## Background
Makers of top-hinged (awning) windows need a hand-cranked operator that pushes the bottom of the sash out and draws it back in from indoors, past a fixed insect screen. It sits on the sill. The sashes are 650 mm high or more and hang on sliding-arm hinges. We expect to sell 100,000 a year. Handle, trim cover, gasket and screws are supplied separately.

## Goals
- Open the sash by at least 175 mm at its bottom rail, in 17 turns at most.
- Need no more than 25 N on a 70 mm handle against 100 N at the sash.
- Hold the sash wherever it is left, against 100 N of wind, with nothing to lock.
- Survive 50 N on the handle at either end of travel.
- Let the sash be freed without tools.
- Factory cost of €7 or less.

## Constraints
- Frame: a cut-out 125 mm wide and 23 mm high, down to the sill.
- Sill: No. 8 flat-head screws in two rows, 12 and 24.8 mm outside the frame's outer face. The long row has two groups of three at 16 mm pitch, 107 mm overall; the short row has one screw at each end. A rib 3.5 mm wide and 1.2 mm high is centred 2.5 mm outside that face.
- Shut sash: rail underside 21 mm above the sill, fixing line 42 mm outside the frame's outer face. The rail tilts up to 18° as it opens.
- Handle: 11/32 in spline, 12 teeth, its axis rising 30 to 40° towards the user.
- Room side: at most 145 mm long, 45 mm from the frame's outer face and 40 mm high, shaft included.
- Outside, folded: 320 mm along the rail.
- Mass up to 650 g.
- −20 to 60 °C; the outside parts get wet.

# The design

## What the handle has to do

Pushing 100 N through 200 mm takes 20 J. Fifteen turns of a 70 mm handle cover 6.6 m, so the hand needs only 3 N before friction. The 25 N limit therefore leaves room for an inefficient drive, and a worm that cannot be driven back is one.

The hard case is 50 N on the handle against a stop: 50 N × 70 mm = 3.5 N m. Everything from the worm to the stud must take that.

## Reaching 175 mm from a 45 mm deep box

| Choice | Option | At the brief's limits | Result |
|---|---|---|---|
| Linkage | One arm and a track on the sash | A 250 mm arm swung 45° gives 177 mm, but its end slides 73 mm along the rail | Loses: a long track in the weather, and a push that wanders along the rail |
| | Two arms and two links in a diamond | 200 mm of stroke at one point | Chosen |
| Reduction | Worm straight onto an arm | Arms turn about 47°; even 12 turns need 92 teeth, a 66 mm radius at module 1.25 | Loses: too deep |
| | Worm, then spur gears | Worm wheel only 34 mm across | Chosen |
| Closing the box | Five screws | 500,000 screws a year | Loses on cost |
| | Five posts cast on the housing, spun over | No added parts | Chosen |

## One gear that drives two arms

A 9-tooth sun gear turns on a fixed centre. The carrier arm swings about the same centre and carries the planet arm on a rivet 28 mm away. The planet arm's hub has teeth for a 19-tooth pitch circle. Tooth force turns the planet arm one way, and the reaction at the rivet swings the carrier the other way. One gear thus drives both arms.

From shut to open the planet arm turns 93.2° on the carrier, and the carrier turns 43°. The sun turns 93.2 × 19/9 + 43 = 240°. With 22 worm turns to one, that is 14.7 turns of the handle.

This is a differential, so the hinges must keep the stud on its line, 12 mm left of the unit's middle. The price of one gear train is a side force on them, and whether they take it is still to be asked of the buyer.

The plain rim at each end of the planet's teeth locks the gears and ends the travel. The stud then stands 39.5 or 239.5 mm outside the frame's face. The shut sash, at 42 mm, meets its frame first.

## A worm that holds the sash

The worm has one start, module 1.25 and a 14.4 mm pitch diameter, so its lead angle is asin(1.25/14.4) = 5°. It holds if friction is above tan 5° × cos 20° = 0.08. The shaft rises 35°, so the wheel's teeth slant 35 − 5 = 30°.

At full hand force the sun gets about 3.5 N m × 22 × 0.3 (worm efficiency) = 23 N m. That decides three things:

- **Teeth:** 23 N m / 9 mm = 2.6 kN on a 4 mm face. Sun, wheel and planet hub are case-hardened.
- **Centre:** the wheel's push is 23 N m / 15.9 mm = 1.45 kN, or about 1.6 kN with the separating force; with the arms' loads I estimate up to 2 kN. A hardened sleeve, seated 2 mm in the housing and 1 mm in the base, carries it. The 5 mm zinc post inside only ties the castings together.
- **Worm thrust:** about 1.7 kN. Outward it goes through a steel washer onto an acetal bushing: 1.7 kN / 110 mm² = 15 MPa. Inward, the ball tip bears in a cradle in the base.

## Folding four strips under the rail

Only 21 mm is free under the rail. The carrier arm lies 5 to 8 mm above the sill, with the left link on top of it. The planet arm and the right link each step by 1.5 mm. The right link passes 1 mm above the base's flange, and at least 0.5 mm stays between the strips that cross. The higher elbow rivet's head ends at 13.2 mm.

Near shut the links lie only 9° off the rail, so 100 N at the sash puts about 350 N into the left one, side force included. At full hand force it is about 0.9 kN, or 350 N × 23/5.9 = 1.4 kN if the linkage had no friction. A 12.8 × 2.5 mm strip 138.7 mm long buckles at about 1.8 kN; at 2 mm thick it would do so at 0.9 kN.

The stud ends in a flat-topped ball, so the sash can tilt. It snaps into an acetal bracket on the rail; pushing the links down frees it.

## Pieces and how they are made

| Piece | Material | Process | What it asks of the shape |
|---|---|---|---|
| Housing, base | Zinc | Die cast, tumbled, painted; shaft bore drilled and reamed | Draft, walls near 2 mm, worm channel and cradle open along the pull |
| Worm shaft | 16MnCr5 | Headed, turned, hobbed, case-hardened, ground, zinc plated | Run-outs at thread and spline |
| Worm wheel | 16MnCr5 | Blanked, broached, hobbed, case-hardened | Plain disc |
| Sun gear | 16MnCr5 | Headed, hobbed, case-hardened, bore ground | Hub and hexagon below the tooth roots |
| Centre bearing | 23MnB4 | Headed, hardened, ground | Plain sleeve |
| Planet arm | 16MnCr5 | Blanked with its teeth, bent, hub case-hardened, painted | Rounded tooth gaps; a 1 mm counterbore at the elbow, so that both elbows take the same rivet |
| Carrier arm, links | 42CrMo4 | Blanked, tempered, painted; right link bent | Round corners, gentle steps |
| Pivot rivet | C10C | Headed, brass plated | Soft tail |
| Elbow rivets, stud | 304 | Headed, passivated; stud also turned | Soft tails |
| Bushing, bracket | Acetal | Injection moulded | Even walls |

Bought: four 0.5 mm shims and two wave washers for the pivots, and a 1 mm washer each for worm and wheel.

Cost decides the teeth blanked in the planet arm, the posts in place of screws, and painted rather than stainless arms.

## Building it upside down

1. Rivet the planet arm to the carrier, then the links to the arms, and join the link ends with the stud.
2. Press the wheel onto the sun's hexagon. Slide washer and bushing onto the worm.
3. Turn the housing over and push the worm out through its bore.
4. Add the sleeve and gear washer, and screw the gears down past the worm.
5. Lay in the linkage with its teeth timed, and grease.
6. Fit the base and spin the posts, the centre one first.
7. Run the full stroke and pack the bracket loose.

## Against the brief

| Target | Verdict |
|---|---|
| 175 mm opening | Met: 197 mm from the shut line |
| 17 turns | Met: 14.7 |
| 25 N at the handle | To be tested; estimate 17 N in mid travel, 20 N near shut |
| Holds against 100 N | To be tested; needs friction above 0.08, or else a worm with a smaller lead angle |
| 50 N at the stops | To be tested |
| Freed without tools | To be tested; estimate 65 N |
| Frame, sill and spline fits | Met; the housing stands 22.5 mm high in the frame's 23 mm cut-out, and the base is 123 mm wide in its 125 mm; screw rows at 12 and 24.8 mm; 4 × 1.5 mm slot over the 3.5 × 1.2 mm rib; 12 teeth on 8.73 mm |
| Handle axis 30 to 40° | Met: 35° |
| Room side 145 × 45 × 40 mm | Met: 127 × 41 × 36 mm |
| 320 mm folded | Met: 285 mm |
| 21 mm under the rail | Met when shut: the stud ends at 20 mm |
| 18° tilt | To be tested; at 18° the stud's head should clear the rail by about 0.2 mm, and its collar the bracket by 0.5 mm. With its flat top at 20.5 mm the head would touch the rail beyond about 12°, and the rail would have to ride about 0.2 mm higher at 18° |
| 650 g | Met: 605 g, with the base cored to a 2 mm plate; the planet arm's fourth millimetre is about 23 g of it |
| −20 to 60 °C, wet | To be tested |
| €7 | Not costed; needs quotes for every piece before release |

Weak spots still open:

- **Teeth at full hand force.** I estimate 1,200 to 1,500 MPa at the roots, against the steel's strength of about 2,150. Flanks may dent: between sun and planet I estimate a contact stress of about 3,100 MPa, where handbooks allow case-hardened teeth some 2,400 under rare loads. If the test at the stops dents them, the teeth must be wider or larger. This is why the planet arm is 4 mm thick: at 3 mm the roots would see 1,600 to 2,000 MPa, close to the steel's strength. That strength is reached at a worm efficiency of 0.3 × 2,150/1,500 = 0.43, so the test at the stops must measure it.
- **Side force on the hinges.** About 0.17 of the push in mid travel and 0.64 at shut. At the open stop, full hand force gives 23 N m / 252 mm = 91 N; at shut, about 0.64 × 100 N × 50/20 = 160 N, and more if the linkage runs freer.
- **Free play.** About 5 mm at the sash, from backlash and pivots. The buyer must say if that counts as holding.
- **Worm end play.** Nominally 0.15 to 0.25 mm, but it may scatter to about 0.4.
- **Rail height.** How far the rail rises on its hinges is not known, and the linkage has little give in height. The stud's height can't be settled until the buyer gives the rise.
- **Rust.** Only paint protects the arms and links. If it fails the wet test, they need a zinc-flake coat beneath.

design.py (build123d, millimetres) builds the pieces and their assembly, and ends with product, the parts list, where each made piece names the folder of its shop programs. Its other words: bodies: what moves as one, the first standing still; joins: how the copies of a body hold; joints: a tree, each at 0 in the pose drawn; holds_by: the pair that keeps a setting, or hand, or load; stops: copies that meet at the end of a range; loops: pins that close a linkage; couples: gears, screws, belts and cables; order: each copy with the way it comes from, and how far; show: about six seconds of the product at work; stands: false if it is held, hung or bolted down; mounted: what a wall, door or bench holds; planet: wheels on a carrier; part_of: the larger machine; yearly: how many are made in a year; spec: the ratings, loads, sizes and flows of such a product.

FILE: design.py
from functools import cache
from math import acos, asin, atan, atan2, cos, degrees, pi, radians, sin, tan

from build123d import *

# Outlines are lists of corners: (x, y, radius).

# Base
BASE_T, DRAFT = 4.5, 3
PLATE_T, LAND, WALL = 2, 0.5, 2
BASE_HALF = [(0, -40.3, 380), (54.8, -33.8, 6.5), (61.5, -14, 15), (61.5, 25.5, 8)]
FOOT_HALF = [(0, -38.2, 360), (54, -32.2, 5), (61, -12, 15), (61, 25, 7.5)]
CORING_HALVES = [[(14, -33.6, 0), (53, -29.5, 0), (53, -6, 0)], [(47.5, 2, 0), (47.5, 23, 0)]]
RIB_W, SCREW_BOSS_D, CENTRE_BOSS_D, CELL_R = 1.5, 10, 14, 0.8
SILL_SLOT_Y, SILL_SLOT_W, SILL_SLOT_H = -2, 4, 1.5  # takes the rib of the sill
SCREW_SPAN, SCREW_PITCH, SCREW_Y, INNER_SCREW_Y = 107, 16, 20.3, 7.5
SCREW_HOLE, SCREW_SINK, SCREW_SINK_ANGLE = 4.5, 8.5, 82  # No. 8 flat head screw
RIGHT_SCREWS = [(SCREW_SPAN / 2 - k * SCREW_PITCH, SCREW_Y) for k in range(3)] + [(SCREW_SPAN / 2, INNER_SCREW_Y)]
SCREWS = RIGHT_SCREWS + [(-x, y) for x, y in RIGHT_SCREWS]
RECESS_X, RECESS_Y, RECESS, RECESS_DEPTH = 44.5, 7, (8, 6.5), 0.5
PANEL_Y, PANEL, PANEL_DEPTH = 18, (5.5, 11), 0.3  # sunk between the screw seats
LUG_FROM, LUG, LUG_H = 4, (12, 4), 3.2  # keeps the carrier arm from swinging into the frame

# Housing
SKIRT_Z, LEDGE_Z, DOME_Z, DISC_Z, PAD_Z, POCKET_Z, SIDE_DRAFT = 7.5, 12.5, 19, 20.5, 22.5, 6.5, 5  # the pad enters the frame's cut-out, 23 high
SKIRT_HALF = [(27, -40.4, 270), (56.2, -36.5, 9), (62.7, -16, 30), (63, -9, 0)]
BAND_HALF = [(0, -41.2, 380), (55, -34.6, 7.5), (61.3, -16, 25), (60, -4.5, 1.5)]  # set back for the trim cover
DOME = [(-70, -5, 0), (-70, -26.5, 0), (-46.2, -27, 4), (-45.8, -17.2, 1.5), (-32, -17.4, 1.5), (-28.5, -38.8, 18), (14, -38.8, 25), (25, -36.4, 10),
        (47.8, -35.3, 3.5), (50, -26.8, 1.5), (70, -26.5, 0), (70, -5, 0)]
LIP_HALF = [(63.7, -12, 0), (63.7, -8.3, 0), (59.5, -8.3, 0), (59.5, -4.5, 2)]  # enters the frame; the ears seat the gasket
PAD = [(-20, -12, 1.5), (-13.2, -23.2, 3.5), (10.5, -23.8, 2), (16.5, -29.5, 5.5), (22.5, -22.7, 2), (40, -22.7, 3), (40, -12, 1)]
EAR_R, EDGE_R, COVE_R, SMALL_COVE_R, BOSS_BLEND = 3.5, 1.2, 0.7, 0.4, 2.5
DISC_AT, DISC_D = (-9.2, -18.3), 25
PIP_X, PIP_Y, PIP_D, PIP_H = 55.5, -13.5, 4.6, 1.2
LEFT_POCKET = [(-41, -14, 0), (-41, -21.8, 3), (-44.8, -26, 3), (-44.3, -32.5, 1.5), (-15, -35, 0), (-15, -14, 0)]
RIGHT_POCKET, RIGHT_POCKET_Z = [(42, -24, 0), (42, -35, 0), (52.5, -33.8, 4.5), (55, -24, 0)], 9
BOSS_FACE, BOSS_SPLAY = 17, (32, 12)  # along the worm from its mesh; lean of the left and right flanks
BOSS_ROWS = [(-8, 9.6), (0, 10.7), (7, 10.6), (12, 9.4), (BOSS_FACE, 7.8)]  # place along the worm, radius
ROOF_Z, WHEEL_CLEAR = 17.4, 0.6
GEAR_ROOM = [(-57.5, 2, 1), (-58.7, -15, 10), (-56.3, -24.6, 2), (-48.4, -24.8, 2), (-48, -15.2, 2), (-29.9, -15.2, 2), (-26.7, -36.6, 16),
             (14, -36.6, 23), (24.5, -34.1, 10), (45.6, -32.9, 2), (47.8, -24.3, 1.5), (56.3, -24.3, 2), (58.7, -15, 10), (57.5, 2, 1)]
PAD_ROOM = [(-57, 1.5, 1.5), (-57, -9, 1.5), (-18.7, -9, 2), (-12, -21.2, 3), (30, -21.2, 2), (44, -9, 2), (57, -9, 1.5), (57, 1.5, 1.5)]
LEDGE_ROOM = [(-55.8, -21, 1), (-53, -32.7, 4), (-46.5, -33.5, 1), (-46.8, -25, 3), (-43, -20.5, 2), (-43, -12, 1), (-49, -12, 1), (-49, -21, 1)]
REAR_POSTS, FRONT_POSTS = [(-53, -13.5), (53, -13.5)], [(-38, -27.5), (50.5, -27)]
POST_D, POST_BOSS_D, REAR_POST_D, TENON_D, POST_DRAFT, POST_PLAY = 5, 15.4, 6, 4, 0.55, 0.1
POST_HEAD_Z, POST_HEAD_H, POST_HEAD_SPREAD = 1.8, 1.2, 1.45

# Gears
SUN_AT = Vector(14.5, -16.5)
MODULE, PRESSURE, SUN_TEETH, PLANET_TEETH, SHIFT, SUN_D, BACKLASH = 2, 25, 9, 19, 0.25, 22.5, 0.08  # the sun is shifted out, the planet in
FIRST_GAP, GAPS = -10, 6  # the plain rim before and after the gaps ends the travel
HOBBED_ROOT, PUNCHED_ROOT = (1.25, 0.3), (1.1, 0.5)  # depth and radius in modules; the planet's thin teeth stand on a full round
WORM_MODULE, WORM_PRESSURE, WORM_PITCH_D, WHEEL_TEETH = 1.25, 20, 14.4, 22
SUN_T, GEAR_T, HUB_HOLE, HUB_PLAY, GEAR_FLOAT, LEAD_IN = 5, 4, 11, 0.1, 0.2, 0.3  # the sun's teeth, the wheel
HEX_AF, HEX_CORNERS, HEX_R, HEX_PRESS = 11.5, 12.3, 2, 0.02  # the wheel is pressed lightly onto the sun's hexagon, which carries the torque
SUN_BORE, BEARING_PLAY, BEARING_BORE, BEARING_SEAT = 7.5, 0.08, 5.3, 1
BOSS_SEAT, SEAT_DRAFT = 2, 1.5  # the housing's boss holds the centre bearing's upper end and keeps the side load off the post
GEAR_WASHER = (8, 14, 1)  # DIN 988, takes the wheel's thrust
SLOPE = 35
CENTRES = MODULE * (SUN_TEETH + PLANET_TEETH) / 2
LEAD_ANGLE = degrees(asin(WORM_MODULE / WORM_PITCH_D))
LEAD = pi * WORM_MODULE / cos(radians(LEAD_ANGLE))
HELIX = SLOPE - LEAD_ANGLE
WHEEL_R = WORM_MODULE * WHEEL_TEETH / 2 / cos(radians(HELIX))

# Worm shaft, measured along its axis from the mesh
WORM_R, ROOT_R = WORM_PITCH_D / 2 + WORM_MODULE, WORM_PITCH_D / 2 - 1.25 * WORM_MODULE
GROOVE_W = 0.9  # at the root of the left-hand thread
THREAD_END, THREAD_CHAMFER, CORE_D, BALL_AT, BALL_D, PIN_FILLET = 6.5, 1.6, 11, -11.5, 7, 0.6
BUSH_AT, BUSH_T, BUSH_R, BUSH_BORE, END_PLAY = 9, 2, 7.5, 9.2, 0.15
WORM_WASHER = (9, 15, 1)  # DIN 988, spreads the shoulder's thrust over the bushing
SHOULDER_AT = BUSH_AT - WORM_WASHER[2] - END_PLAY
BORE_MOUTH_D = 9.6
BORE_D, JOURNAL_D = 9, 8.92  # reamed and ground
SPLINE_FROM, SPLINE_TO, SPLINES, SPLINE_D = 21.5, 28.5, 12, 8.73  # the trade's 11/32 in spline for crank handles
SPLINE_MODULE, SPLINE_PRESSURE, SPLINE_SHIFT = 0.6, 25, 0.6
RELIEF_D, RELIEF_L, RELIEF_R = 6.4, 5.1, 11  # the spline is hobbed, not rolled, and the hob runs out outside the bore
NECK_D, NECK_L, TIP_D, TIP_END, DIMPLE_D, SHAFT_CHAMFER = 4.6, 2, 5.6, 33.5, 2.4, 0.5  # the neck takes the handle's set screw

# Arms and links
ARM_T, PLANET_T, LINK_T = 3, 4, 2.5  # the planet arm is thicker for its teeth
SHIM_T, PIVOT_PLAY = 0.5, 0.15  # paint and the quench take up to 0.1 of the play
PIVOT_FLOAT, ELBOW_FLOAT, STUD_FLOAT = 0.2, 0.7, 0.3  # room under the heads; at the elbows a wave washer fills it
CARRIER_LIMIT = 6  # the carrier arm's angle on its lug
CARRIER = [(12, -12.5, 10), (10, 9.5, 9), (-14, 13, 10), (-43.5, 48.4, 17), (-92, 47.3, 10), (-98, 46.1, 10),
           (-168, 45.3, 6.3), (-168, 32.4, 6.2), (-148, 30.5, 50), (-50.5, 28.7, 5), (-37, -3.5, 10)]  # hub
CARRIER_ELBOW, CARRIER_PIVOT = Vector(-161.5, 39), Vector(CENTRES, 0).rotate(Axis.Z, 162)
PLANET = [(-13.5, -22, 0), (-15.5, 4.5, 14), (8, 26.5, 40), (29, 38.7, 30), (101, 36, 60), (124, 39, 5),
          (130, 43.2, 6), (140, 41, 7), (139.7, 24.7, 8), (32, 21.7, 26), (11, 6, 2.3), (22, 5.5, 0), (22, -22, 0)]  # hub
PLANET_ELBOW = Vector(133.3, 32)
LEFT_LINK = [(-6.4, 6.4, 6.3), (-6.4, -6.4, 6.3), (127, -6.4, 16), (147, 13.5, 6.3), (138, 22.5, 6.3), (122, 6.4, 9)]
RIGHT_LINK = [(-6.4, 6.4, 6.3), (5, 6.4, 6), (11, 2.7, 10), (120, 2.7, 9), (136, 19, 6.3), (145, 10, 6.3), (124.7, -10.3, 16), (14, -10.3, 30), (-6.4, -5, 6)]
LEFT_STUD, RIGHT_STUD = Vector(138, 13.5), Vector(136, 10)
STEP = 1.5
ARM_STEP = (97.5, 16, 4.5)  # where it starts, bend angle, inner radius
LINK_STEP = (46.3, 16, 5)

# Rivets
PIVOT, ELBOW, STUD = (10, 7, 9), (6, 4.5, 6), (6, 5, 6.5)  # hole that turns on it, hole and countersink that hold its tail
PIVOT_HEAD_D, PIVOT_HEAD_H, ELBOW_HEAD_D, ELBOW_HEAD_H = 18.5, 2, 9.5, 1.5
ELBOW_RECESS_D = 8  # sinks the tail into the thicker planet arm, so that both elbows take the same rivet
STUD_COLLAR_D, STUD_COLLAR, STUD_NECK_D, STUD_H = 7.5, 3.8, 5, 8.7
STUD_D, STUD_BALL, STUD_EDGE = 6.5, 8, 0.6  # the head is a flat-topped ball, so that the sash can tilt on it
PIVOT_SHIM, LINK_SHIM = (10, 16, SHIM_T), (6, 12, SHIM_T)  # DIN 988
WAVE_WASHER = (6.4, 12, 0.5)  # DIN 137 M6

# Sash bracket
BRACKET_HALF = [(11, -8.3, 14), (22.5, -3.8, 2), (22.8, 7.3, 0.5)]
BRACKET_SCREWS, BRACKET_HOLE, BRACKET_SINK = 32, 3.8, 7.1  # No. 6 flat head screws
WEB_SLOT_R, WEB_SLOT_W, WEB_SLOT_ARC = 4.8, 1.1, 115
BRACKET_T, EYE_D, EYE_MOUTH_D = 4, 6.6, 7  # the stud's head bears in the solid ends of the eye
CATCH, CATCH_Z, CATCH_LAND, CATCH_RAMP, CATCH_L = 0.3, 3.45, 0.15, 22, 4  # a lip on each web snaps in behind the head

# Levels
CARRIER_Z = BASE_T + LAND
PLANET_Z = CARRIER_Z + ARM_T + SHIM_T
SUN_Z = CARRIER_Z + ARM_T + HUB_PLAY
WHEEL_Z = SUN_Z + SUN_T
WASHER_Z = WHEEL_Z + GEAR_T + GEAR_FLOAT
POST_Z = WASHER_Z + GEAR_WASHER[2]
SEAT_Z = POST_Z + BOSS_SEAT
WORM = Plane(SUN_AT + (WHEEL_R + WORM_PITCH_D / 2, 0, WHEEL_Z + GEAR_T / 2), (1, 0, 0), (0, -cos(radians(SLOPE)), sin(radians(SLOPE))))
UP = (Align.CENTER, Align.CENTER, Align.MIN)


def outline(corners):
    with BuildSketch() as sketch:
        Polygon(*[corner[:2] for corner in corners], align=None)
        for x, y, radius in corners:
            if radius:
                fillet(sketch.vertices().sort_by_distance((x, y, 0))[0], radius)
    face = sketch.face()
    return face if face.normal_at().Z > 0 else -face


def both_sides(half):
    return half + [(-x, y, radius) for x, y, radius in reversed(half) if x]


def drafted(face, rise, angle, edge):
    """A block that narrows away from a level face, upward or downward, with the far edges rounded."""
    with BuildPart() as block:
        extrude(face, rise, dir=(0, 0, 1))
        draft(block.faces().sort_by(Axis.Z)[1:-1], Plane(face.center(), z_dir=(0, 0, rise)), angle)
        if edge:
            fillet(block.faces().sort_by(Axis.Z)[-1 if rise > 0 else 0].edges(), edge)
    return block.part


def terrace(corners, bottom, top, angle=DRAFT, edge=0):
    return drafted(Pos(Z=bottom) * outline(corners), top - bottom, angle, edge)


def turned(profile):
    """A round piece from its (radius, z, fillet) corners."""
    with BuildPart() as piece:
        revolve(Plane.XZ * outline(profile), Axis.Z)
    return piece.part


def peg(d, bottom, top, angle=DRAFT, edge=0):
    """A drafted round boss, d across at bottom."""
    tip = d / 2 - abs(top - bottom) * tan(radians(angle))
    return turned([(0, bottom, 0), (d / 2, bottom, 0), (tip, top, edge), (0, top, 0)])


def arch(radius, left, right, depth):
    """A round top on two splayed legs."""
    a, b = radians(left), radians(right)
    with BuildSketch() as sketch:
        with BuildLine():
            top = ThreePointArc((-radius * cos(a), radius * sin(a)), (0, radius), (radius * cos(b), radius * sin(b)))
            Polyline(top @ 1, (radius / cos(b) + depth * tan(b), -depth), (-radius / cos(a) - depth * tan(a), -depth), top @ 0)
        make_face()
    return sketch.face()


def tooth_gap(teeth, module, pressure, helix=0, shift=0, foot=HOBBED_ROOT):
    """One involute gap, on the x axis."""
    pitch = module * teeth / 2 / cos(radians(helix))
    alpha = atan(tan(radians(pressure)) / cos(radians(helix)))
    base, root, out = pitch * cos(alpha), pitch + (shift - foot[0]) * module, pitch + (shift + 1.2) * module

    def flank(r):
        roll = acos(min(base / r, 1))
        angle = (pi / 2 - 2 * shift * tan(alpha)) / teeth + BACKLASH / 2 / pitch + tan(roll) - roll - tan(alpha) + alpha
        return r * cos(angle), r * sin(angle)

    with BuildSketch() as gap:
        with BuildLine():
            side = Spline([flank(root + (out - root) * k / 8) for k in range(9)])
            Line((flank(root)[0], 0), side @ 0)
            Polyline(side @ 1, (out + module, 0))
            mirror(about=Plane.XZ)
        make_face()
        fillet(gap.vertices().group_by(Axis.X)[0], foot[1] * module)
    return gap.face()


def step_lengths(thickness, step):
    """The straight between the two bends of a step, and the step's whole length in plan."""
    _, angle, radius = step
    both, a = 2 * radius + thickness, radians(angle)
    straight = (STEP - both * (1 - cos(a))) / sin(a)
    return straight, both * sin(a) + straight * cos(a)


def stepped_strip(thickness, step):
    """A wide strip along x that drops by STEP."""
    start, angle, radius = step
    with BuildPart() as strip:
        with BuildSketch(Plane.XZ):
            with BuildLine():
                flat = Line((-50, thickness / 2), (start, thickness / 2))
                down = JernArc(flat @ 1, flat % 1, radius + thickness / 2, -angle)
                ramp = PolarLine(down @ 1, step_lengths(thickness, step)[0], -angle)
                up = JernArc(ramp @ 1, ramp % 1, radius + thickness / 2, angle)
                PolarLine(up @ 1, 150, 0)
            trace(line_width=thickness)
        extrude(amount=60, both=True)
    return strip.part


def tail_hole(rivet):
    """The countersunk hole for a rivet's tail, under z = 0."""
    _, hole, sink = rivet
    return turned([(0, 0, 0), (sink / 2, 0, 0), (hole / 2, (hole - sink) / 2, 0), (hole / 2, -ARM_T, 0), (0, -ARM_T, 0)])


@cache
def housing_room():
    """All that is hollow in the housing, and the mouth for the arms."""
    with BuildPart() as channel:  # for the worm and its bushing
        extrude(WORM.offset(THREAD_END) * arch(WORM_R + 0.5, DRAFT, DRAFT, 25), dir=-WORM.z_dir, amount=25)
        extrude(WORM.offset(BUSH_AT + BUSH_T) * arch(BUSH_R + 0.15, DRAFT, DRAFT, 25), dir=-WORM.z_dir, amount=20)
        split(bisect_by=Plane.XY.offset(ROOF_Z - 1))
    with BuildPart() as room:
        add(terrace(GEAR_ROOM, BASE_T, ROOF_Z, edge=0.6))
        add(terrace(PAD_ROOM, BASE_T, PAD_Z - WALL, edge=0.6))
        add(terrace(LEDGE_ROOM, BASE_T, LEDGE_Z - WALL, edge=0.6))
        with Locations(DISC_AT):
            add(peg(DISC_D - 2 * WALL, BASE_T, DISC_Z - WALL, edge=0.6))
        with Locations(SUN_AT):  # over the wheel and its washer
            add(peg(2 * (WHEEL_R + WORM_MODULE + WHEEL_CLEAR), WHEEL_Z + GEAR_T, WHEEL_Z + GEAR_T + WHEEL_CLEAR, 30))
            add(peg(GEAR_WASHER[1] + 2 * WHEEL_CLEAR, WASHER_Z, POST_Z, 15))
        add(channel)
    return room.part


def blended(shapes, plate, radius):
    """What stands above the dome's top of these shapes, with a cove round their feet."""
    with BuildPart() as standing:
        add(shapes)
        add(terrace(plate, ROOF_Z, DOME_Z))
        fillet(standing.edges(Select.NEW).filter_by_position(Axis.Z, DOME_Z - 0.01, DOME_Z + 0.01), radius)
        split(bisect_by=Plane.XY.offset(DOME_Z))
    return standing.part


@cache
def housing_outside():
    skirt, band = both_sides(SKIRT_HALF), terrace(both_sides(BAND_HALF), SKIRT_Z, BASE_T)
    with BuildPart() as boss:
        loft([WORM.offset(at) * arch(radius, *BOSS_SPLAY, 13) for at, radius in BOSS_ROWS])
        fillet(boss.faces().sort_by(Axis(WORM.origin, WORM.z_dir))[-1].edges().sort_by(Axis.Z)[1:], 2)
        split(bisect_by=Plane.XY.offset(ROOF_Z))
    with BuildPart() as dome:
        add(terrace(DOME, POCKET_Z, DOME_Z))
        add(terrace(skirt, SKIRT_Z, DOME_Z, SIDE_DRAFT) + band, mode=Mode.INTERSECT)
        corners = dome.edges().filter_by(lambda edge: edge.length > 8).filter_by_position(Axis.Y, -28, -25).sort_by(Axis.X)
        fillet([corners[0], corners[-1]], 2)
        coved = blended(boss.part, [(14, 2, 0), (14, -44, 0), (58, -44, 0), (58, 2, 0)], BOSS_BLEND)
        add(coved & terrace(DOME[1:-1] + [(70, -8.5, 0), (-70, -8.5, 0)], POCKET_Z, 32))
        rim = dome.edges().filter_by(Plane.XY).filter_by(lambda edge: edge.center().Z > ROOF_Z)
        fillet(rim.filter_by(lambda edge: edge.center().X < 0 and edge.center().Y < -12), EDGE_R)
    with BuildPart() as pad:
        add(terrace(PAD + both_sides(LIP_HALF), SKIRT_Z, PAD_Z))
        ends = pad.edges().group_by(Axis.Z)[-1].sort_by(Axis.X)
        fillet([ends[0], ends[-1]], EAR_R)
        fillet(pad.edges().group_by(Axis.Z)[-1].filter_by(lambda edge: edge.length > 2.5), 1)
        with Locations(DISC_AT):
            add(peg(DISC_D, ROOF_Z, DISC_Z, 10, COVE_R))
    with BuildPart() as outside:
        add([terrace(skirt, SKIRT_Z, LEDGE_Z, SIDE_DRAFT, EDGE_R), band])
        add([terrace(LEFT_POCKET, LEDGE_Z, POCKET_Z, 5, COVE_R), terrace(RIGHT_POCKET, LEDGE_Z, RIGHT_POCKET_Z, 5, COVE_R)], mode=Mode.SUBTRACT)
        fillet([edge for rim in outside.faces().sort_by(Axis.Z)[-1].inner_wires() for edge in rim.edges()], COVE_R)
        add(dome)
        add(pad.part + blended(pad.part, [(-59, -10, 0), (-59, -35, 0), (59, -35, 0), (59, -10, 0)], COVE_R))
        with Locations((-PIP_X, PIP_Y), (PIP_X, PIP_Y)):
            add(peg(PIP_D, ROOF_Z + 0.5, DOME_Z + PIP_H, 10, COVE_R))
        fillet(outside.edges(Select.NEW), SMALL_COVE_R)
        fillet(outside.edges().sort_by_distance((DISC_AT[0] + 4, PAD[1][1], DISC_Z))[0], SMALL_COVE_R)
    return outside.part


def make_housing(spun=True, bored=True):
    with BuildPart() as housing:
        add(housing_outside())
        add(housing_room(), mode=Mode.SUBTRACT)
        if bored:
            with Locations(WORM.offset(BOSS_FACE)):
                CounterSinkHole(BORE_D / 2, BORE_MOUTH_D / 2, BOSS_FACE - BUSH_AT, 90)
        with Locations(SUN_AT):  # posts
            add(peg(POST_BOSS_D, PAD_Z - 1, POST_Z))
            add(peg(SUN_BORE, SEAT_Z, POST_Z, -SEAT_DRAFT), mode=Mode.SUBTRACT)
            add(post_end(POST_D, SEAT_Z, spun))
        with Locations(*REAR_POSTS):
            add(peg(REAR_POST_D, ROOF_Z + 0.5, BASE_T, 1.5))
        with Locations(*REAR_POSTS, *FRONT_POSTS):
            add(post_end(TENON_D, BASE_T, spun))
    return housing.part


def post_d(d, top, z):
    return d - 2 * (top - z) * tan(radians(POST_DRAFT))


def post_end(d, top, spun):
    """Cast with a slight taper, and spun over into a head under the base."""
    if not spun:
        return peg(d, top, POST_HEAD_Z - POST_HEAD_H * POST_HEAD_SPREAD**2, POST_DRAFT)
    neck = post_d(d, top, POST_HEAD_Z) / 2
    head, foot = neck * POST_HEAD_SPREAD, POST_HEAD_Z - POST_HEAD_H
    return turned([(0, foot, 0), (head, foot, 0.4), (head, POST_HEAD_Z, 0), (neck, POST_HEAD_Z, 0), (d / 2, top, 0), (0, top, 0)])

@cache
def make_base():
    under = BASE_T - PLATE_T
    ball = WORM.from_local_coords((0, 0, BALL_AT))
    seat = BALL_D / 2 + 0.1
    posts = [(SUN_AT, post_d(POST_D, SEAT_Z, CARRIER_Z)), *((at, TENON_D) for at in REAR_POSTS + FRONT_POSTS)]
    with BuildPart() as coring:  # leaves a rim, ribs and bosses under the plate
        with BuildSketch(mode=Mode.PRIVATE) as cells:
            add([outline(both_sides(half)) for half in CORING_HALVES])
            with Locations(*SCREWS):
                Circle(SCREW_BOSS_D / 2, mode=Mode.SUBTRACT)
            with Locations(*REAR_POSTS, *FRONT_POSTS):
                Circle(TENON_D * POST_HEAD_SPREAD / 2 + WALL + 0.5, mode=Mode.SUBTRACT)
            with Locations(SUN_AT):
                Circle(CENTRE_BOSS_D / 2, mode=Mode.SUBTRACT)
            with Locations((0, 0), *[(x, 0) for x, _ in SCREWS if abs(x) < SCREW_SPAN / 2]):
                Rectangle(RIB_W, 80, mode=Mode.SUBTRACT)
            fillet(cells.vertices(), CELL_R)
        add([drafted(cell, under, DRAFT, 0.5) for cell in cells.faces()])
        with Locations((ball.X, ball.Y - 4)):
            add(peg(20, BASE_T, 1, 20), mode=Mode.SUBTRACT)
    with BuildPart() as base:
        add([terrace(both_sides(BASE_HALF), under, BASE_T, DRAFT, 0.6), terrace(both_sides(FOOT_HALF), under, 0)])
        add(coring, mode=Mode.SUBTRACT)
        with BuildSketch(), Locations((0, SILL_SLOT_Y)):
            Rectangle(2 * SCREW_SPAN, SILL_SLOT_W)
        extrude(amount=SILL_SLOT_H, taper=DRAFT, mode=Mode.SUBTRACT)
        with BuildSketch(Plane.XY.offset(BASE_T)), Locations(SUN_AT):  # lands under the carrier arm
            Circle(9)
            SlotArc(CenterArc((0, 0), 20, 115, 60), 3)
        extrude(amount=LAND)
        with Locations(SUN_AT):  # seat of the centre bearing
            add(peg(SUN_BORE + 2 * POST_PLAY, CARRIER_Z, CARRIER_Z - BEARING_SEAT), mode=Mode.SUBTRACT)
        heel, hub = Vector(CARRIER[-1][:2]), Vector(CARRIER[0][:2])
        with BuildSketch(place(SUN_AT, BASE_T, CARRIER_LIMIT) * place(heel, 0, heading(hub - heel))):
            with Locations((LUG_FROM, LAND * tan(radians(DRAFT)))):
                RectangleRounded(*LUG, 1, align=(Align.MIN, Align.MAX))
        extrude(amount=LUG_H, taper=DRAFT)
        with BuildSketch(Plane.XY.offset(BASE_T)), Locations((ball.X, ball.Y)):  # cradle for the worm's tip
            RectangleRounded(2 * (seat + WALL), 2 * (seat + WALL), 2)
        extrude(amount=6, taper=DRAFT)
        with Locations(WORM):
            clear, under_thread = WORM_R + 0.5, -THREAD_END - 0.6
            add(turned([(0, BALL_AT, 0), (seat, BALL_AT, 0), (seat, under_thread, 0), (WORM_R - 2, under_thread, 0),
                        (clear, under_thread + THREAD_CHAMFER, 0), (clear, 0, 0), (0, 0, 0)]), mode=Mode.SUBTRACT)
            with Locations((0, 0, BALL_AT)):
                Box(2 * seat, 4, 6, align=(Align.CENTER, Align.MIN, Align.MIN), mode=Mode.SUBTRACT)
        with Locations(ball):
            Cylinder(seat, 5, align=UP, mode=Mode.SUBTRACT)
            Sphere(seat, mode=Mode.SUBTRACT)
        with BuildSketch(Plane.XY.offset(BASE_T)), Locations((-RECESS_X, RECESS_Y), (RECESS_X, RECESS_Y)):
            RectangleRounded(*RECESS, 1)
        extrude(amount=-RECESS_DEPTH, taper=20, mode=Mode.SUBTRACT)
        with BuildSketch(Plane.XY.offset(BASE_T)), Locations((0, PANEL_Y)):
            with GridLocations(SCREW_SPAN - 2 * SCREW_PITCH, 0, 2, 1), GridLocations(SCREW_PITCH, 0, 2, 1):
                RectangleRounded(*PANEL, 0.8)
        extrude(amount=-PANEL_DEPTH, taper=20, mode=Mode.SUBTRACT)
        with Locations(Plane.XY.offset(BASE_T)), Locations(*SCREWS):
            CounterSinkHole(SCREW_HOLE / 2, SCREW_SINK / 2, BASE_T, SCREW_SINK_ANGLE)
        with Locations(*SCREWS):
            add(peg(SCREW_HOLE + 1.5, 0, 1.5), mode=Mode.SUBTRACT)
        for at, d in posts:
            with Locations(at):
                Hole(d / 2 + POST_PLAY)
                add(peg(d * POST_HEAD_SPREAD + 1, 0, POST_HEAD_Z), mode=Mode.SUBTRACT)
    return base.part


def shaft_end():
    """The (radius, z) corners of the shaft from the hob's relief out to the tip."""
    spline, relief, neck, tip, c = SPLINE_D / 2, RELIEF_D / 2, NECK_D / 2, TIP_D / 2, SHAFT_CHAMFER
    return [(relief, SPLINE_FROM), (spline, SPLINE_FROM + spline - relief), (spline, SPLINE_TO - c), (spline - c, SPLINE_TO), (tip, SPLINE_TO),
            (neck, SPLINE_TO + c), (neck, SPLINE_TO + c + NECK_L), (tip, SPLINE_TO + 2 * c + NECK_L), (tip, TIP_END - c), (tip - c, TIP_END)]


def make_worm():
    ball, core, journal = BALL_D / 2, CORE_D / 2, JOURNAL_D / 2
    full, flare = THREAD_END - THREAD_CHAMFER, 3 * tan(radians(WORM_PRESSURE))
    with BuildPart() as groove:
        with BuildSketch(Plane.XZ):
            Polygon((ROOT_R, -GROOVE_W / 2), (ROOT_R + 3, -GROOVE_W / 2 - flare), (ROOT_R + 3, GROOVE_W / 2 + flare), (ROOT_R, GROOVE_W / 2), align=None)
        sweep(path=Edge.make_helix(LEAD, LEAD, ROOT_R, lefthand=True), is_frenet=True)
    with BuildPart() as worm:
        with BuildSketch(Plane.XZ) as section:
            with BuildLine():
                end = CenterArc((0, BALL_AT), ball, -90, 90)
                body = Polyline(end @ 1, (ball, -THREAD_END), (core, -THREAD_END), (WORM_R, -full), (WORM_R, full), (core, THREAD_END),
                                (core, SHOULDER_AT), (journal, SHOULDER_AT), (journal, SPLINE_FROM - RELIEF_L))
                RadiusArc(body @ 1, shaft_end()[0], RELIEF_R)
                Polyline(*shaft_end(), (DIMPLE_D / 2, TIP_END), (0, TIP_END - DIMPLE_D / 4), end @ 0)
            make_face()
            fillet(section.vertices().sort_by_distance((ball, -THREAD_END, 0))[0], PIN_FILLET)
        revolve(axis=Axis.Z)
        for turn in range(-2, 2):
            add(Pos(Z=turn * LEAD) * groove.part, mode=Mode.SUBTRACT)
        with BuildSketch(Plane.XY.offset(SPLINE_FROM)), PolarLocations(0, SPLINES):
            add(tooth_gap(SPLINES, SPLINE_MODULE, SPLINE_PRESSURE, shift=SPLINE_SHIFT))
        extrude(amount=SPLINE_TO - SPLINE_FROM, mode=Mode.SUBTRACT)
    return worm.part


def make_bushing():  # takes the worm's outward thrust and narrows the way for draught
    with BuildPart() as bushing:
        with BuildSketch() as plate:
            add(arch(BUSH_R, DRAFT, DRAFT, BUSH_R))
            fillet(plate.vertices().group_by(Axis.Y)[0], 1.5)
            Circle(BUSH_BORE / 2, mode=Mode.SUBTRACT)
        extrude(amount=BUSH_T)
    return bushing.part


def hex_corners():
    return [(*tuple(Vector(HEX_AF / 2 / cos(pi / 6), 0).rotate(Axis.Z, 60 * k))[:2], HEX_R) for k in range(6)]


def make_wheel():
    twist = degrees(GEAR_T * tan(radians(HELIX)) / WHEEL_R)
    with BuildSketch() as section:
        Circle(WHEEL_R + WORM_MODULE)
        with PolarLocations(0, WHEEL_TEETH, -twist / 2):
            add(tooth_gap(WHEEL_TEETH, WORM_MODULE, WORM_PRESSURE, HELIX), mode=Mode.SUBTRACT)
    with BuildPart() as wheel:
        add(Solid.extrude_linear_with_rotation(section.face(), (0, 0, 0), (0, 0, GEAR_T), twist))
        extrude(outline(hex_corners()), GEAR_T, mode=Mode.SUBTRACT)
    return wheel.part


def sun_profile(bore):
    """The (radius, z, fillet) corners of the sun's blank: the carrier arm's journal, the rim for the teeth, the wheel's seat."""
    journal, rim, seat, c = (HUB_HOLE - PIVOT_PLAY) / 2, SUN_D / 2, HEX_CORNERS / 2, LEAD_IN
    low, high, top = SUN_Z - CARRIER_Z, WHEEL_Z - CARRIER_Z, WHEEL_Z + GEAR_T - CARRIER_Z
    return [(bore / 2, c, 0), (bore / 2 + c, 0, 0), (journal - c, 0, 0), (journal, c, 0), (journal, low, 0), (rim, low, 0), (rim, high, 0), (seat, high, 0),
            (seat, top - 1, 0), (HEX_AF / 2 - c, top, 0), (bore / 2 + c, top, 0), (bore / 2, top - c, 0)]


def make_sun():
    with BuildPart() as sun:
        add(turned(sun_profile(SUN_BORE)))
        with BuildSketch(Plane.XY.offset(SUN_Z - CARRIER_Z)), PolarLocations(0, SUN_TEETH):
            add(tooth_gap(SUN_TEETH, MODULE, PRESSURE, shift=SHIFT))
        with BuildSketch(Plane.XY.offset(WHEEL_Z - CARRIER_Z)):
            Circle(SUN_D / 2)
            RegularPolygon((HEX_AF + HEX_PRESS) / 2, 6, major_radius=False, mode=Mode.SUBTRACT)
        extrude(amount=SUN_T, mode=Mode.SUBTRACT)
    return sun.part


def make_bearing():  # the sun's axle; the centre post draws it into its seats in base and housing, so it also sets the gears' float
    with BuildPart() as bearing:
        Cylinder((SUN_BORE - BEARING_PLAY) / 2, SEAT_Z - CARRIER_Z + BEARING_SEAT, align=UP)
        chamfer(bearing.edges().filter_by(GeomType.CIRCLE), LEAD_IN)
        Hole(BEARING_BORE / 2)
    return bearing.part


def make_carrier_arm():
    with BuildPart() as arm:
        extrude(outline(CARRIER), ARM_T)
        Hole(HUB_HOLE / 2)
        for at, rivet in ((CARRIER_PIVOT, PIVOT), (CARRIER_ELBOW, ELBOW)):
            with Locations(at):
                add(tail_hole(rivet), rotation=(180, 0, 0), mode=Mode.SUBTRACT)
    return arm.part


def planet_plan():
    tip, pitch = MODULE * (PLANET_TEETH / 2 + 1 - SHIFT), 360 / PLANET_TEETH
    with BuildSketch() as beyond_tips:
        with Locations((0, -10)):
            Rectangle(3 * tip, 34)
        Circle(tip, mode=Mode.SUBTRACT)
    with BuildSketch() as plan:
        add(outline(PLANET))
        add(beyond_tips, mode=Mode.SUBTRACT)
        fillet(plan.vertices().sort_by_distance((tip, 6, 0))[0], 1)
        with PolarLocations(0, GAPS, FIRST_GAP - (GAPS - 1) * pitch, GAPS * pitch):
            add(tooth_gap(PLANET_TEETH, MODULE, PRESSURE, shift=-SHIFT, foot=PUNCHED_ROOT), mode=Mode.SUBTRACT)
    return plan.face()


def make_planet_arm():
    with BuildPart() as arm:
        add(stepped_strip(PLANET_T, ARM_STEP))
        extrude(planet_plan(), 10, both=True, mode=Mode.INTERSECT)
        Hole(PIVOT[0] / 2)
        with Locations(PLANET_ELBOW + (0, 0, ARM_T - STEP)):
            add(tail_hole(ELBOW), mode=Mode.SUBTRACT)
            Cylinder(ELBOW_RECESS_D / 2, PLANET_T - ARM_T, align=UP, mode=Mode.SUBTRACT)
    return arm.part


def make_left_link():
    with BuildPart() as link:
        extrude(outline(LEFT_LINK), LINK_T)
        Hole(ELBOW[0] / 2)
        with Locations(LEFT_STUD):
            Hole(STUD[0] / 2)
    return link.part


def make_right_link():  # drawn from below
    with BuildPart() as link:
        add(stepped_strip(LINK_T, LINK_STEP))
        extrude(outline(RIGHT_LINK), 10, both=True, mode=Mode.INTERSECT)
        Hole(ELBOW[0] / 2)
        with Locations(RIGHT_STUD + (0, 0, LINK_T - STEP)):
            add(tail_hole(STUD), mode=Mode.SUBTRACT)
    return link.part


def rivet_profile(rivet, held, free, head, peened=True):
    """A shoulder rivet that stands on z = 0, with its tail in a strip held thick, and room for a shim and free more under its head."""
    shoulder, tail, sink = (rivet[0] - PIVOT_PLAY) / 2, rivet[1] / 2, rivet[2] / 2
    cone, under = sink - tail, SHIM_T + free
    if peened:
        end = [(0, -held, 0), (sink, -held, 0), (tail, cone - held, 0)]
    else:
        tail, volume = tail - 0.05, tail**2 * (held - cone) + cone * (sink**2 + sink * tail + tail**2) / 3
        end = [(0, -volume / tail**2, 0), (tail, -volume / tail**2, 0.3)]
    return end + [(tail, 0, 0), (shoulder, 0, 0), (shoulder, under, 0)] + [(r, under + z, edge) for r, z, edge in head]


def make_pivot_rivet(peened=True):
    r = PIVOT_HEAD_D / 2
    head = [(r, 0, 0.2), (r, 1.2, 0.7), (r / 2, PIVOT_HEAD_H, 20), (0, PIVOT_HEAD_H, 0)]
    return turned(rivet_profile(PIVOT, ARM_T, PLANET_T + PIVOT_FLOAT, head, peened))


def make_elbow_rivet(peened=True):
    r = ELBOW_HEAD_D / 2
    head = [(r, 0, 0.2), (r, 0.9, 0.5), (r - 0.7, ELBOW_HEAD_H, 1), (0, ELBOW_HEAD_H, 0)]
    return turned(rivet_profile(ELBOW, ARM_T, LINK_T + ELBOW_FLOAT, head, peened))


def stud_shank(r, top, peened):
    """Tail, shoulder and collar, and on them a plain pin of radius r."""
    head = [(STUD_COLLAR_D / 2, 0, 0), (STUD_COLLAR_D / 2, STUD_COLLAR, 0), (r, STUD_COLLAR, 0), (r, top, 0), (0, top, 0)]
    return turned(rivet_profile(STUD, LINK_T, LINK_T + STUD_FLOAT, head, peened))


def make_stud(peened=True):
    collar = SHIM_T + LINK_T + STUD_FLOAT
    with BuildPart() as stud:
        add(stud_shank(STUD_NECK_D / 2, STUD_BALL, peened))
        with Locations((0, 0, collar + STUD_BALL)):
            Sphere(STUD_D / 2)
        split(bisect_by=Plane.XY.offset(collar + STUD_H), keep=Keep.BOTTOM)
        fillet(stud.edges().group_by(Axis.Z)[-1], STUD_EDGE)
    return stud.part


def make_washer(size):
    bore, outside, thickness = size
    with BuildPart() as washer:
        Cylinder(outside / 2, thickness, align=UP)
        Hole(bore / 2)
    return washer.part


def make_bracket():  # lies with the side that faces the stud up
    crest, back = STUD_D / 2 - CATCH, EYE_MOUTH_D / 2
    with BuildPart() as bracket:
        add(terrace(both_sides(BRACKET_HALF), 0, BRACKET_T, 1))
        add(turned([(0, 0, 0), (EYE_D / 2, 0, 0), (EYE_D / 2, CATCH_Z, 0), (back, BRACKET_T, 0), (0, BRACKET_T, 0)]), mode=Mode.SUBTRACT)
        with BuildSketch(Plane.XZ):
            Polygon((back, CATCH_Z - (back - crest) / tan(radians(CATCH_RAMP))), (back, BRACKET_T), (crest, CATCH_Z + CATCH_LAND), (crest, CATCH_Z), align=None)
            mirror(about=Plane.YZ)
        extrude(amount=CATCH_L / 2, both=True)
        with BuildSketch(), PolarLocations(0, 2):
            SlotArc(CenterArc((0, 0), WEB_SLOT_R, -WEB_SLOT_ARC / 2, WEB_SLOT_ARC), WEB_SLOT_W)
        extrude(amount=BRACKET_T, mode=Mode.SUBTRACT)
        with Locations((0, 0, BRACKET_T)), GridLocations(BRACKET_SCREWS, 0, 2, 1):
            CounterSinkHole(BRACKET_HOLE / 2, BRACKET_SINK / 2, BRACKET_T, SCREW_SINK_ANGLE)
    return bracket.part


def heading(v):
    return degrees(atan2(v.Y, v.X))


CARRIER_TURN, PLANET_TURN = -19, 12
pivot = SUN_AT + CARRIER_PIVOT.rotate(Axis.Z, CARRIER_TURN)
left_elbow = SUN_AT + CARRIER_ELBOW.rotate(Axis.Z, CARRIER_TURN)
right_elbow = pivot + PLANET_ELBOW.rotate(Axis.Z, PLANET_TURN)
span = right_elbow - left_elbow
rise = degrees(acos((LEFT_STUD.length**2 + span.length**2 - RIGHT_STUD.length**2) / (2 * LEFT_STUD.length * span.length)))
stud = left_elbow + span.normalized().rotate(Axis.Z, rise) * LEFT_STUD.length
mesh = heading(SUN_AT - pivot)
sun_turn = mesh + 180 + 180 / SUN_TEETH + (mesh - PLANET_TURN - FIRST_GAP) * PLANET_TEETH / SUN_TEETH


def place(at, z, turn=0, over=False):
    return Pos(at.X, at.Y, z) * Rot(Z=turn) * Rot(X=180 * over)


if __name__ == "__main__":
    elbow_rivet, link_shim, wave_washer = make_elbow_rivet(), make_washer(LINK_SHIM), make_washer(WAVE_WASHER)
    assembly = Compound(children=[
        Location() * make_base(),  # Base-1
        Location() * make_housing(),  # Housing-1
        WORM.location * Rot(Z=-sun_turn * WHEEL_TEETH) * make_worm(),  # Worm shaft-1
        WORM.location * Pos(Z=BUSH_AT) * make_bushing(),  # Worm bushing-1
        WORM.location * Pos(Z=SHOULDER_AT + END_PLAY) * make_washer(WORM_WASHER),  # Worm washer-1
        place(SUN_AT, WHEEL_Z, sun_turn) * make_wheel(),  # Worm wheel-1
        place(SUN_AT, CARRIER_Z, sun_turn) * make_sun(),  # Sun gear-1
        place(SUN_AT, CARRIER_Z - BEARING_SEAT) * make_bearing(),  # Centre bearing-1
        place(SUN_AT, WASHER_Z) * make_washer(GEAR_WASHER),  # Gear washer-1
        place(SUN_AT, CARRIER_Z, CARRIER_TURN) * make_carrier_arm(),  # Carrier arm-1
        place(pivot, PLANET_Z, PLANET_TURN) * make_planet_arm(),  # Planet arm-1
        place(left_elbow, PLANET_Z, heading(stud - left_elbow) - heading(LEFT_STUD)) * make_left_link(),  # Left link-1
        place(right_elbow, PLANET_Z - STEP - SHIM_T, heading(stud - right_elbow) + heading(RIGHT_STUD), True) * make_right_link(),  # Right link-1
        place(pivot, PLANET_Z - SHIM_T) * make_pivot_rivet(),  # Pivot rivet-1
        place(left_elbow, PLANET_Z - SHIM_T) * elbow_rivet,  # Elbow rivet-1
        place(right_elbow, PLANET_Z - STEP, over=True) * elbow_rivet,  # Elbow rivet-2
        place(stud, PLANET_Z - SHIM_T) * make_stud(),  # Stud-1
        place(pivot, PLANET_Z - SHIM_T) * make_washer(PIVOT_SHIM),  # Pivot shim-1
        place(left_elbow, PLANET_Z - SHIM_T) * link_shim,  # Elbow shim-1
        place(right_elbow, PLANET_Z - STEP - SHIM_T) * link_shim,  # Elbow shim-2
        place(stud, PLANET_Z - SHIM_T) * link_shim,  # Stud shim-1
        place(left_elbow, PLANET_Z + LINK_T) * wave_washer,  # Wave washer-1
        place(right_elbow, PLANET_Z - STEP - SHIM_T - LINK_T, over=True) * wave_washer,  # Wave washer-2
        place(Vector(-126.2, -14.3), 0, 4) * make_bracket(),  # Sash bracket-1
    ])

# The gears are a differential: off the window the linkage also swings sideways. On it, the sash keeps the stud on x = -12, give or take 3.
SHARE = 1
SUN_RATIO = 1 + (1 + SHARE) * PLANET_TEETH / SUN_TEETH  # sun to carrier
SHUT, OPEN = -2196, 3158  # degrees of crank
PAINT, BRIGHT, BLACK = "#d6bcb6 paint", "zinc steel", "blackened steel"
SHAFT, SOCKET = tuple(WORM.z_dir), tuple(-WORM.z_dir)
ABOVE, BELOW = (0, 0, 1), (0, 0, -1)


def made(folder, material, finish, **more):
    return {"folder": folder, "material": material, "finish": finish, **more}

def shim_ring(size):
    return {"bought": "shim ring {} x {} x {}, A2, DIN 988".format(*size), "material": "stainless steel 304", "finish": "stainless steel"}


def hinge(name, on, at, z):
    return {"name": name, "type": "hinge", "on": on, "moves": name, "at": (at.X, at.Y, z), "axis": ABOVE}

def put(copy, way, travel=30, **more):
    return {"put": [copy], "from": way, "travel": travel, **more}


product = {
    "name": "Dual-arm awning window operator",
    "yearly": 100000,
    "pieces": {
        "Base": made("base", "zinc", PAINT),
        "Housing": made("housing", "zinc", PAINT, set=True),
        "Worm shaft": made("worm_shaft", "case-hardening steel 16MnCr5", BRIGHT),
        "Worm bushing": made("worm_bushing", "acetal (POM)", "black plastic"),
        "Worm wheel": made("worm_wheel", "case-hardening steel 16MnCr5", BLACK),
        "Sun gear": made("sun_gear", "case-hardening steel 16MnCr5", BLACK),
        "Centre bearing": made("centre_bearing", "bolt steel 23MnB4", BLACK),
        "Carrier arm": made("carrier_arm", "alloy steel 42CrMo4", PAINT),
        "Planet arm": made("planet_arm", "case-hardening steel 16MnCr5", PAINT),
        "Left link": made("left_link", "alloy steel 42CrMo4", PAINT),
        "Right link": made("right_link", "alloy steel 42CrMo4", PAINT),
        "Pivot rivet": made("pivot_rivet", "cold-heading steel C10C", "brass", set=True),
        "Elbow rivet": made("elbow_rivet", "stainless steel 304", "stainless steel", set=True),
        "Stud": made("stud", "stainless steel 304", "stainless steel", set=True),
        "Sash bracket": made("sash_bracket", "acetal (POM)", "black plastic"),
        "Pivot shim": shim_ring(PIVOT_SHIM),
        "Elbow shim": shim_ring(LINK_SHIM),
        "Stud shim": shim_ring(LINK_SHIM),
        "Wave washer": {"bought": "DIN137 M6", "material": "stainless spring steel 301", "finish": "stainless steel"},
        "Worm washer": shim_ring(WORM_WASHER),
        "Gear washer": {"bought": "shim ring {} x {} x {}, zinc steel, DIN 988".format(*GEAR_WASHER), "material": "mild steel", "finish": BRIGHT},
    },
    "bodies": {
        "frame": ["Base-1", "Housing-1", "Worm bushing-1", "Worm washer-1", "Centre bearing-1", "Gear washer-1"],
        "crank": ["Worm shaft-1"],
        "sun": ["Sun gear-1", "Worm wheel-1"],
        "carrier": ["Carrier arm-1", "Pivot rivet-1", "Pivot shim-1", "Elbow rivet-1", "Elbow shim-1", "Wave washer-1"],
        "planet": ["Planet arm-1", "Elbow rivet-2", "Elbow shim-2", "Wave washer-2"],
        "left link": ["Left link-1"],
        "right link": ["Right link-1", "Stud-1", "Stud shim-1"],
    },
    "joins": [
        ["Housing-1", "Base-1", "stake"],
        ["Worm wheel-1", "Sun gear-1", "press"],
        ["Pivot rivet-1", "Carrier arm-1", "stake"],
        ["Elbow rivet-1", "Carrier arm-1", "stake"],
        ["Elbow rivet-2", "Planet arm-1", "stake"],
        ["Stud-1", "Right link-1", "stake"],
    ],
    "joints": [
        {"name": "crank", "type": "hinge", "on": "frame", "moves": "crank", "at": tuple(WORM.from_local_coords((0, 0, BOSS_FACE - 2))), "axis": SHAFT,
         "range": [SHUT, OPEN], "holds_by": ["Worm shaft-1", "Worm wheel-1"]},
        hinge("sun", "frame", SUN_AT, WHEEL_Z),
        hinge("carrier", "frame", SUN_AT, CARRIER_Z + ARM_T / 2),
        hinge("planet", "carrier", pivot, PLANET_Z + PLANET_T / 2),
        hinge("left link", "carrier", left_elbow, PLANET_Z + LINK_T / 2),
        hinge("right link", "planet", right_elbow, PLANET_Z - STEP - SHIM_T - LINK_T / 2),
    ],
    "loops": [{"between": ["left link", "right link"], "at": (stud.X, stud.Y, PLANET_Z + LINK_T / 2), "axis": ABOVE}],
    "couples": [
        {"follows": "sun", "drive": "crank", "ratio": -1 / WHEEL_TEETH, "between": ["Worm wheel-1", "Worm shaft-1"]},
        {"follows": "planet", "drive": "sun", "ratio": -(1 + SHARE) / SUN_RATIO, "between": ["Planet arm-1", "Sun gear-1"], "planet": True},
        {"follows": "carrier", "drive": "sun", "ratio": 1 / SUN_RATIO, "between": ["Planet arm-1", "Sun gear-1"], "planet": True},
    ],
    "stops": [
        {"joint": "crank", "at": SHUT, "between": ["Sun gear-1", "Planet arm-1"]},  # on a window, the sash meets its frame just before
        {"joint": "crank", "at": OPEN, "between": ["Sun gear-1", "Planet arm-1"]},  # locks the gears; the sash keeps the whole from swinging on
    ],
    "order": [
        {"group": "linkage", "steps": [
            {"put": ["Carrier arm-1"]},
            put("Pivot shim-1", ABOVE), put("Planet arm-1", ABOVE), put("Pivot rivet-1", ABOVE),
            put("Elbow shim-1", ABOVE), put("Left link-1", ABOVE), put("Wave washer-1", ABOVE), put("Elbow rivet-1", ABOVE),
            put("Elbow shim-2", BELOW), put("Stud shim-1", BELOW), put("Right link-1", BELOW), put("Wave washer-2", BELOW), put("Elbow rivet-2", BELOW),
            put("Stud-1", ABOVE),
        ]},
        {"group": "gears", "steps": [{"put": ["Sun gear-1"]}, put("Worm wheel-1", ABOVE)]},
        {"group": "worm", "steps": [{"put": ["Worm shaft-1"]}, put("Worm washer-1", SHAFT), put("Worm bushing-1", SHAFT)]},
        {"put": ["Housing-1"]},
        put("@worm", SOCKET, 60), put("Centre bearing-1", BELOW), put("Gear washer-1", BELOW),
        put("@gears", BELOW, lead=2 * pi * WHEEL_R / tan(radians(HELIX)), at=tuple(SUN_AT)),
        put("@linkage", BELOW, 40),
        put("Base-1", BELOW),  # after greasing
        put("Sash bracket-1", ABOVE),  # packed loose
    ],
    "show": [
        {"move": {"crank": OPEN}, "seconds": 2},
        {"move": {"crank": SHUT}, "seconds": 3},
        {"move": {"crank": 0}, "seconds": 1.5},
    ],
    "stands": False,
    "mounted": ["Base-1", "Sash bracket-1"],
    "part_of": "awning window",
    "spec": {
        "work": [{"drive": "crank", "by": "hand", "out": "carrier", "travel": 45, "newtons": 27000}],
        "loads": [{"on": "Stud-1", "newtons": 120, "way": [-0.53, -0.85, 0],  # 100 N of push, and the side force that comes with it near shut
                   "at": (stud.X, stud.Y, PLANET_Z + LINK_T + STUD_FLOAT + STUD_BALL)},
                  {"joint": "crank", "newton_metres": 3.5}],  # 50 N on a handle of 70
        "grams": 605,
        "celsius": [-20, 60],
    },
}
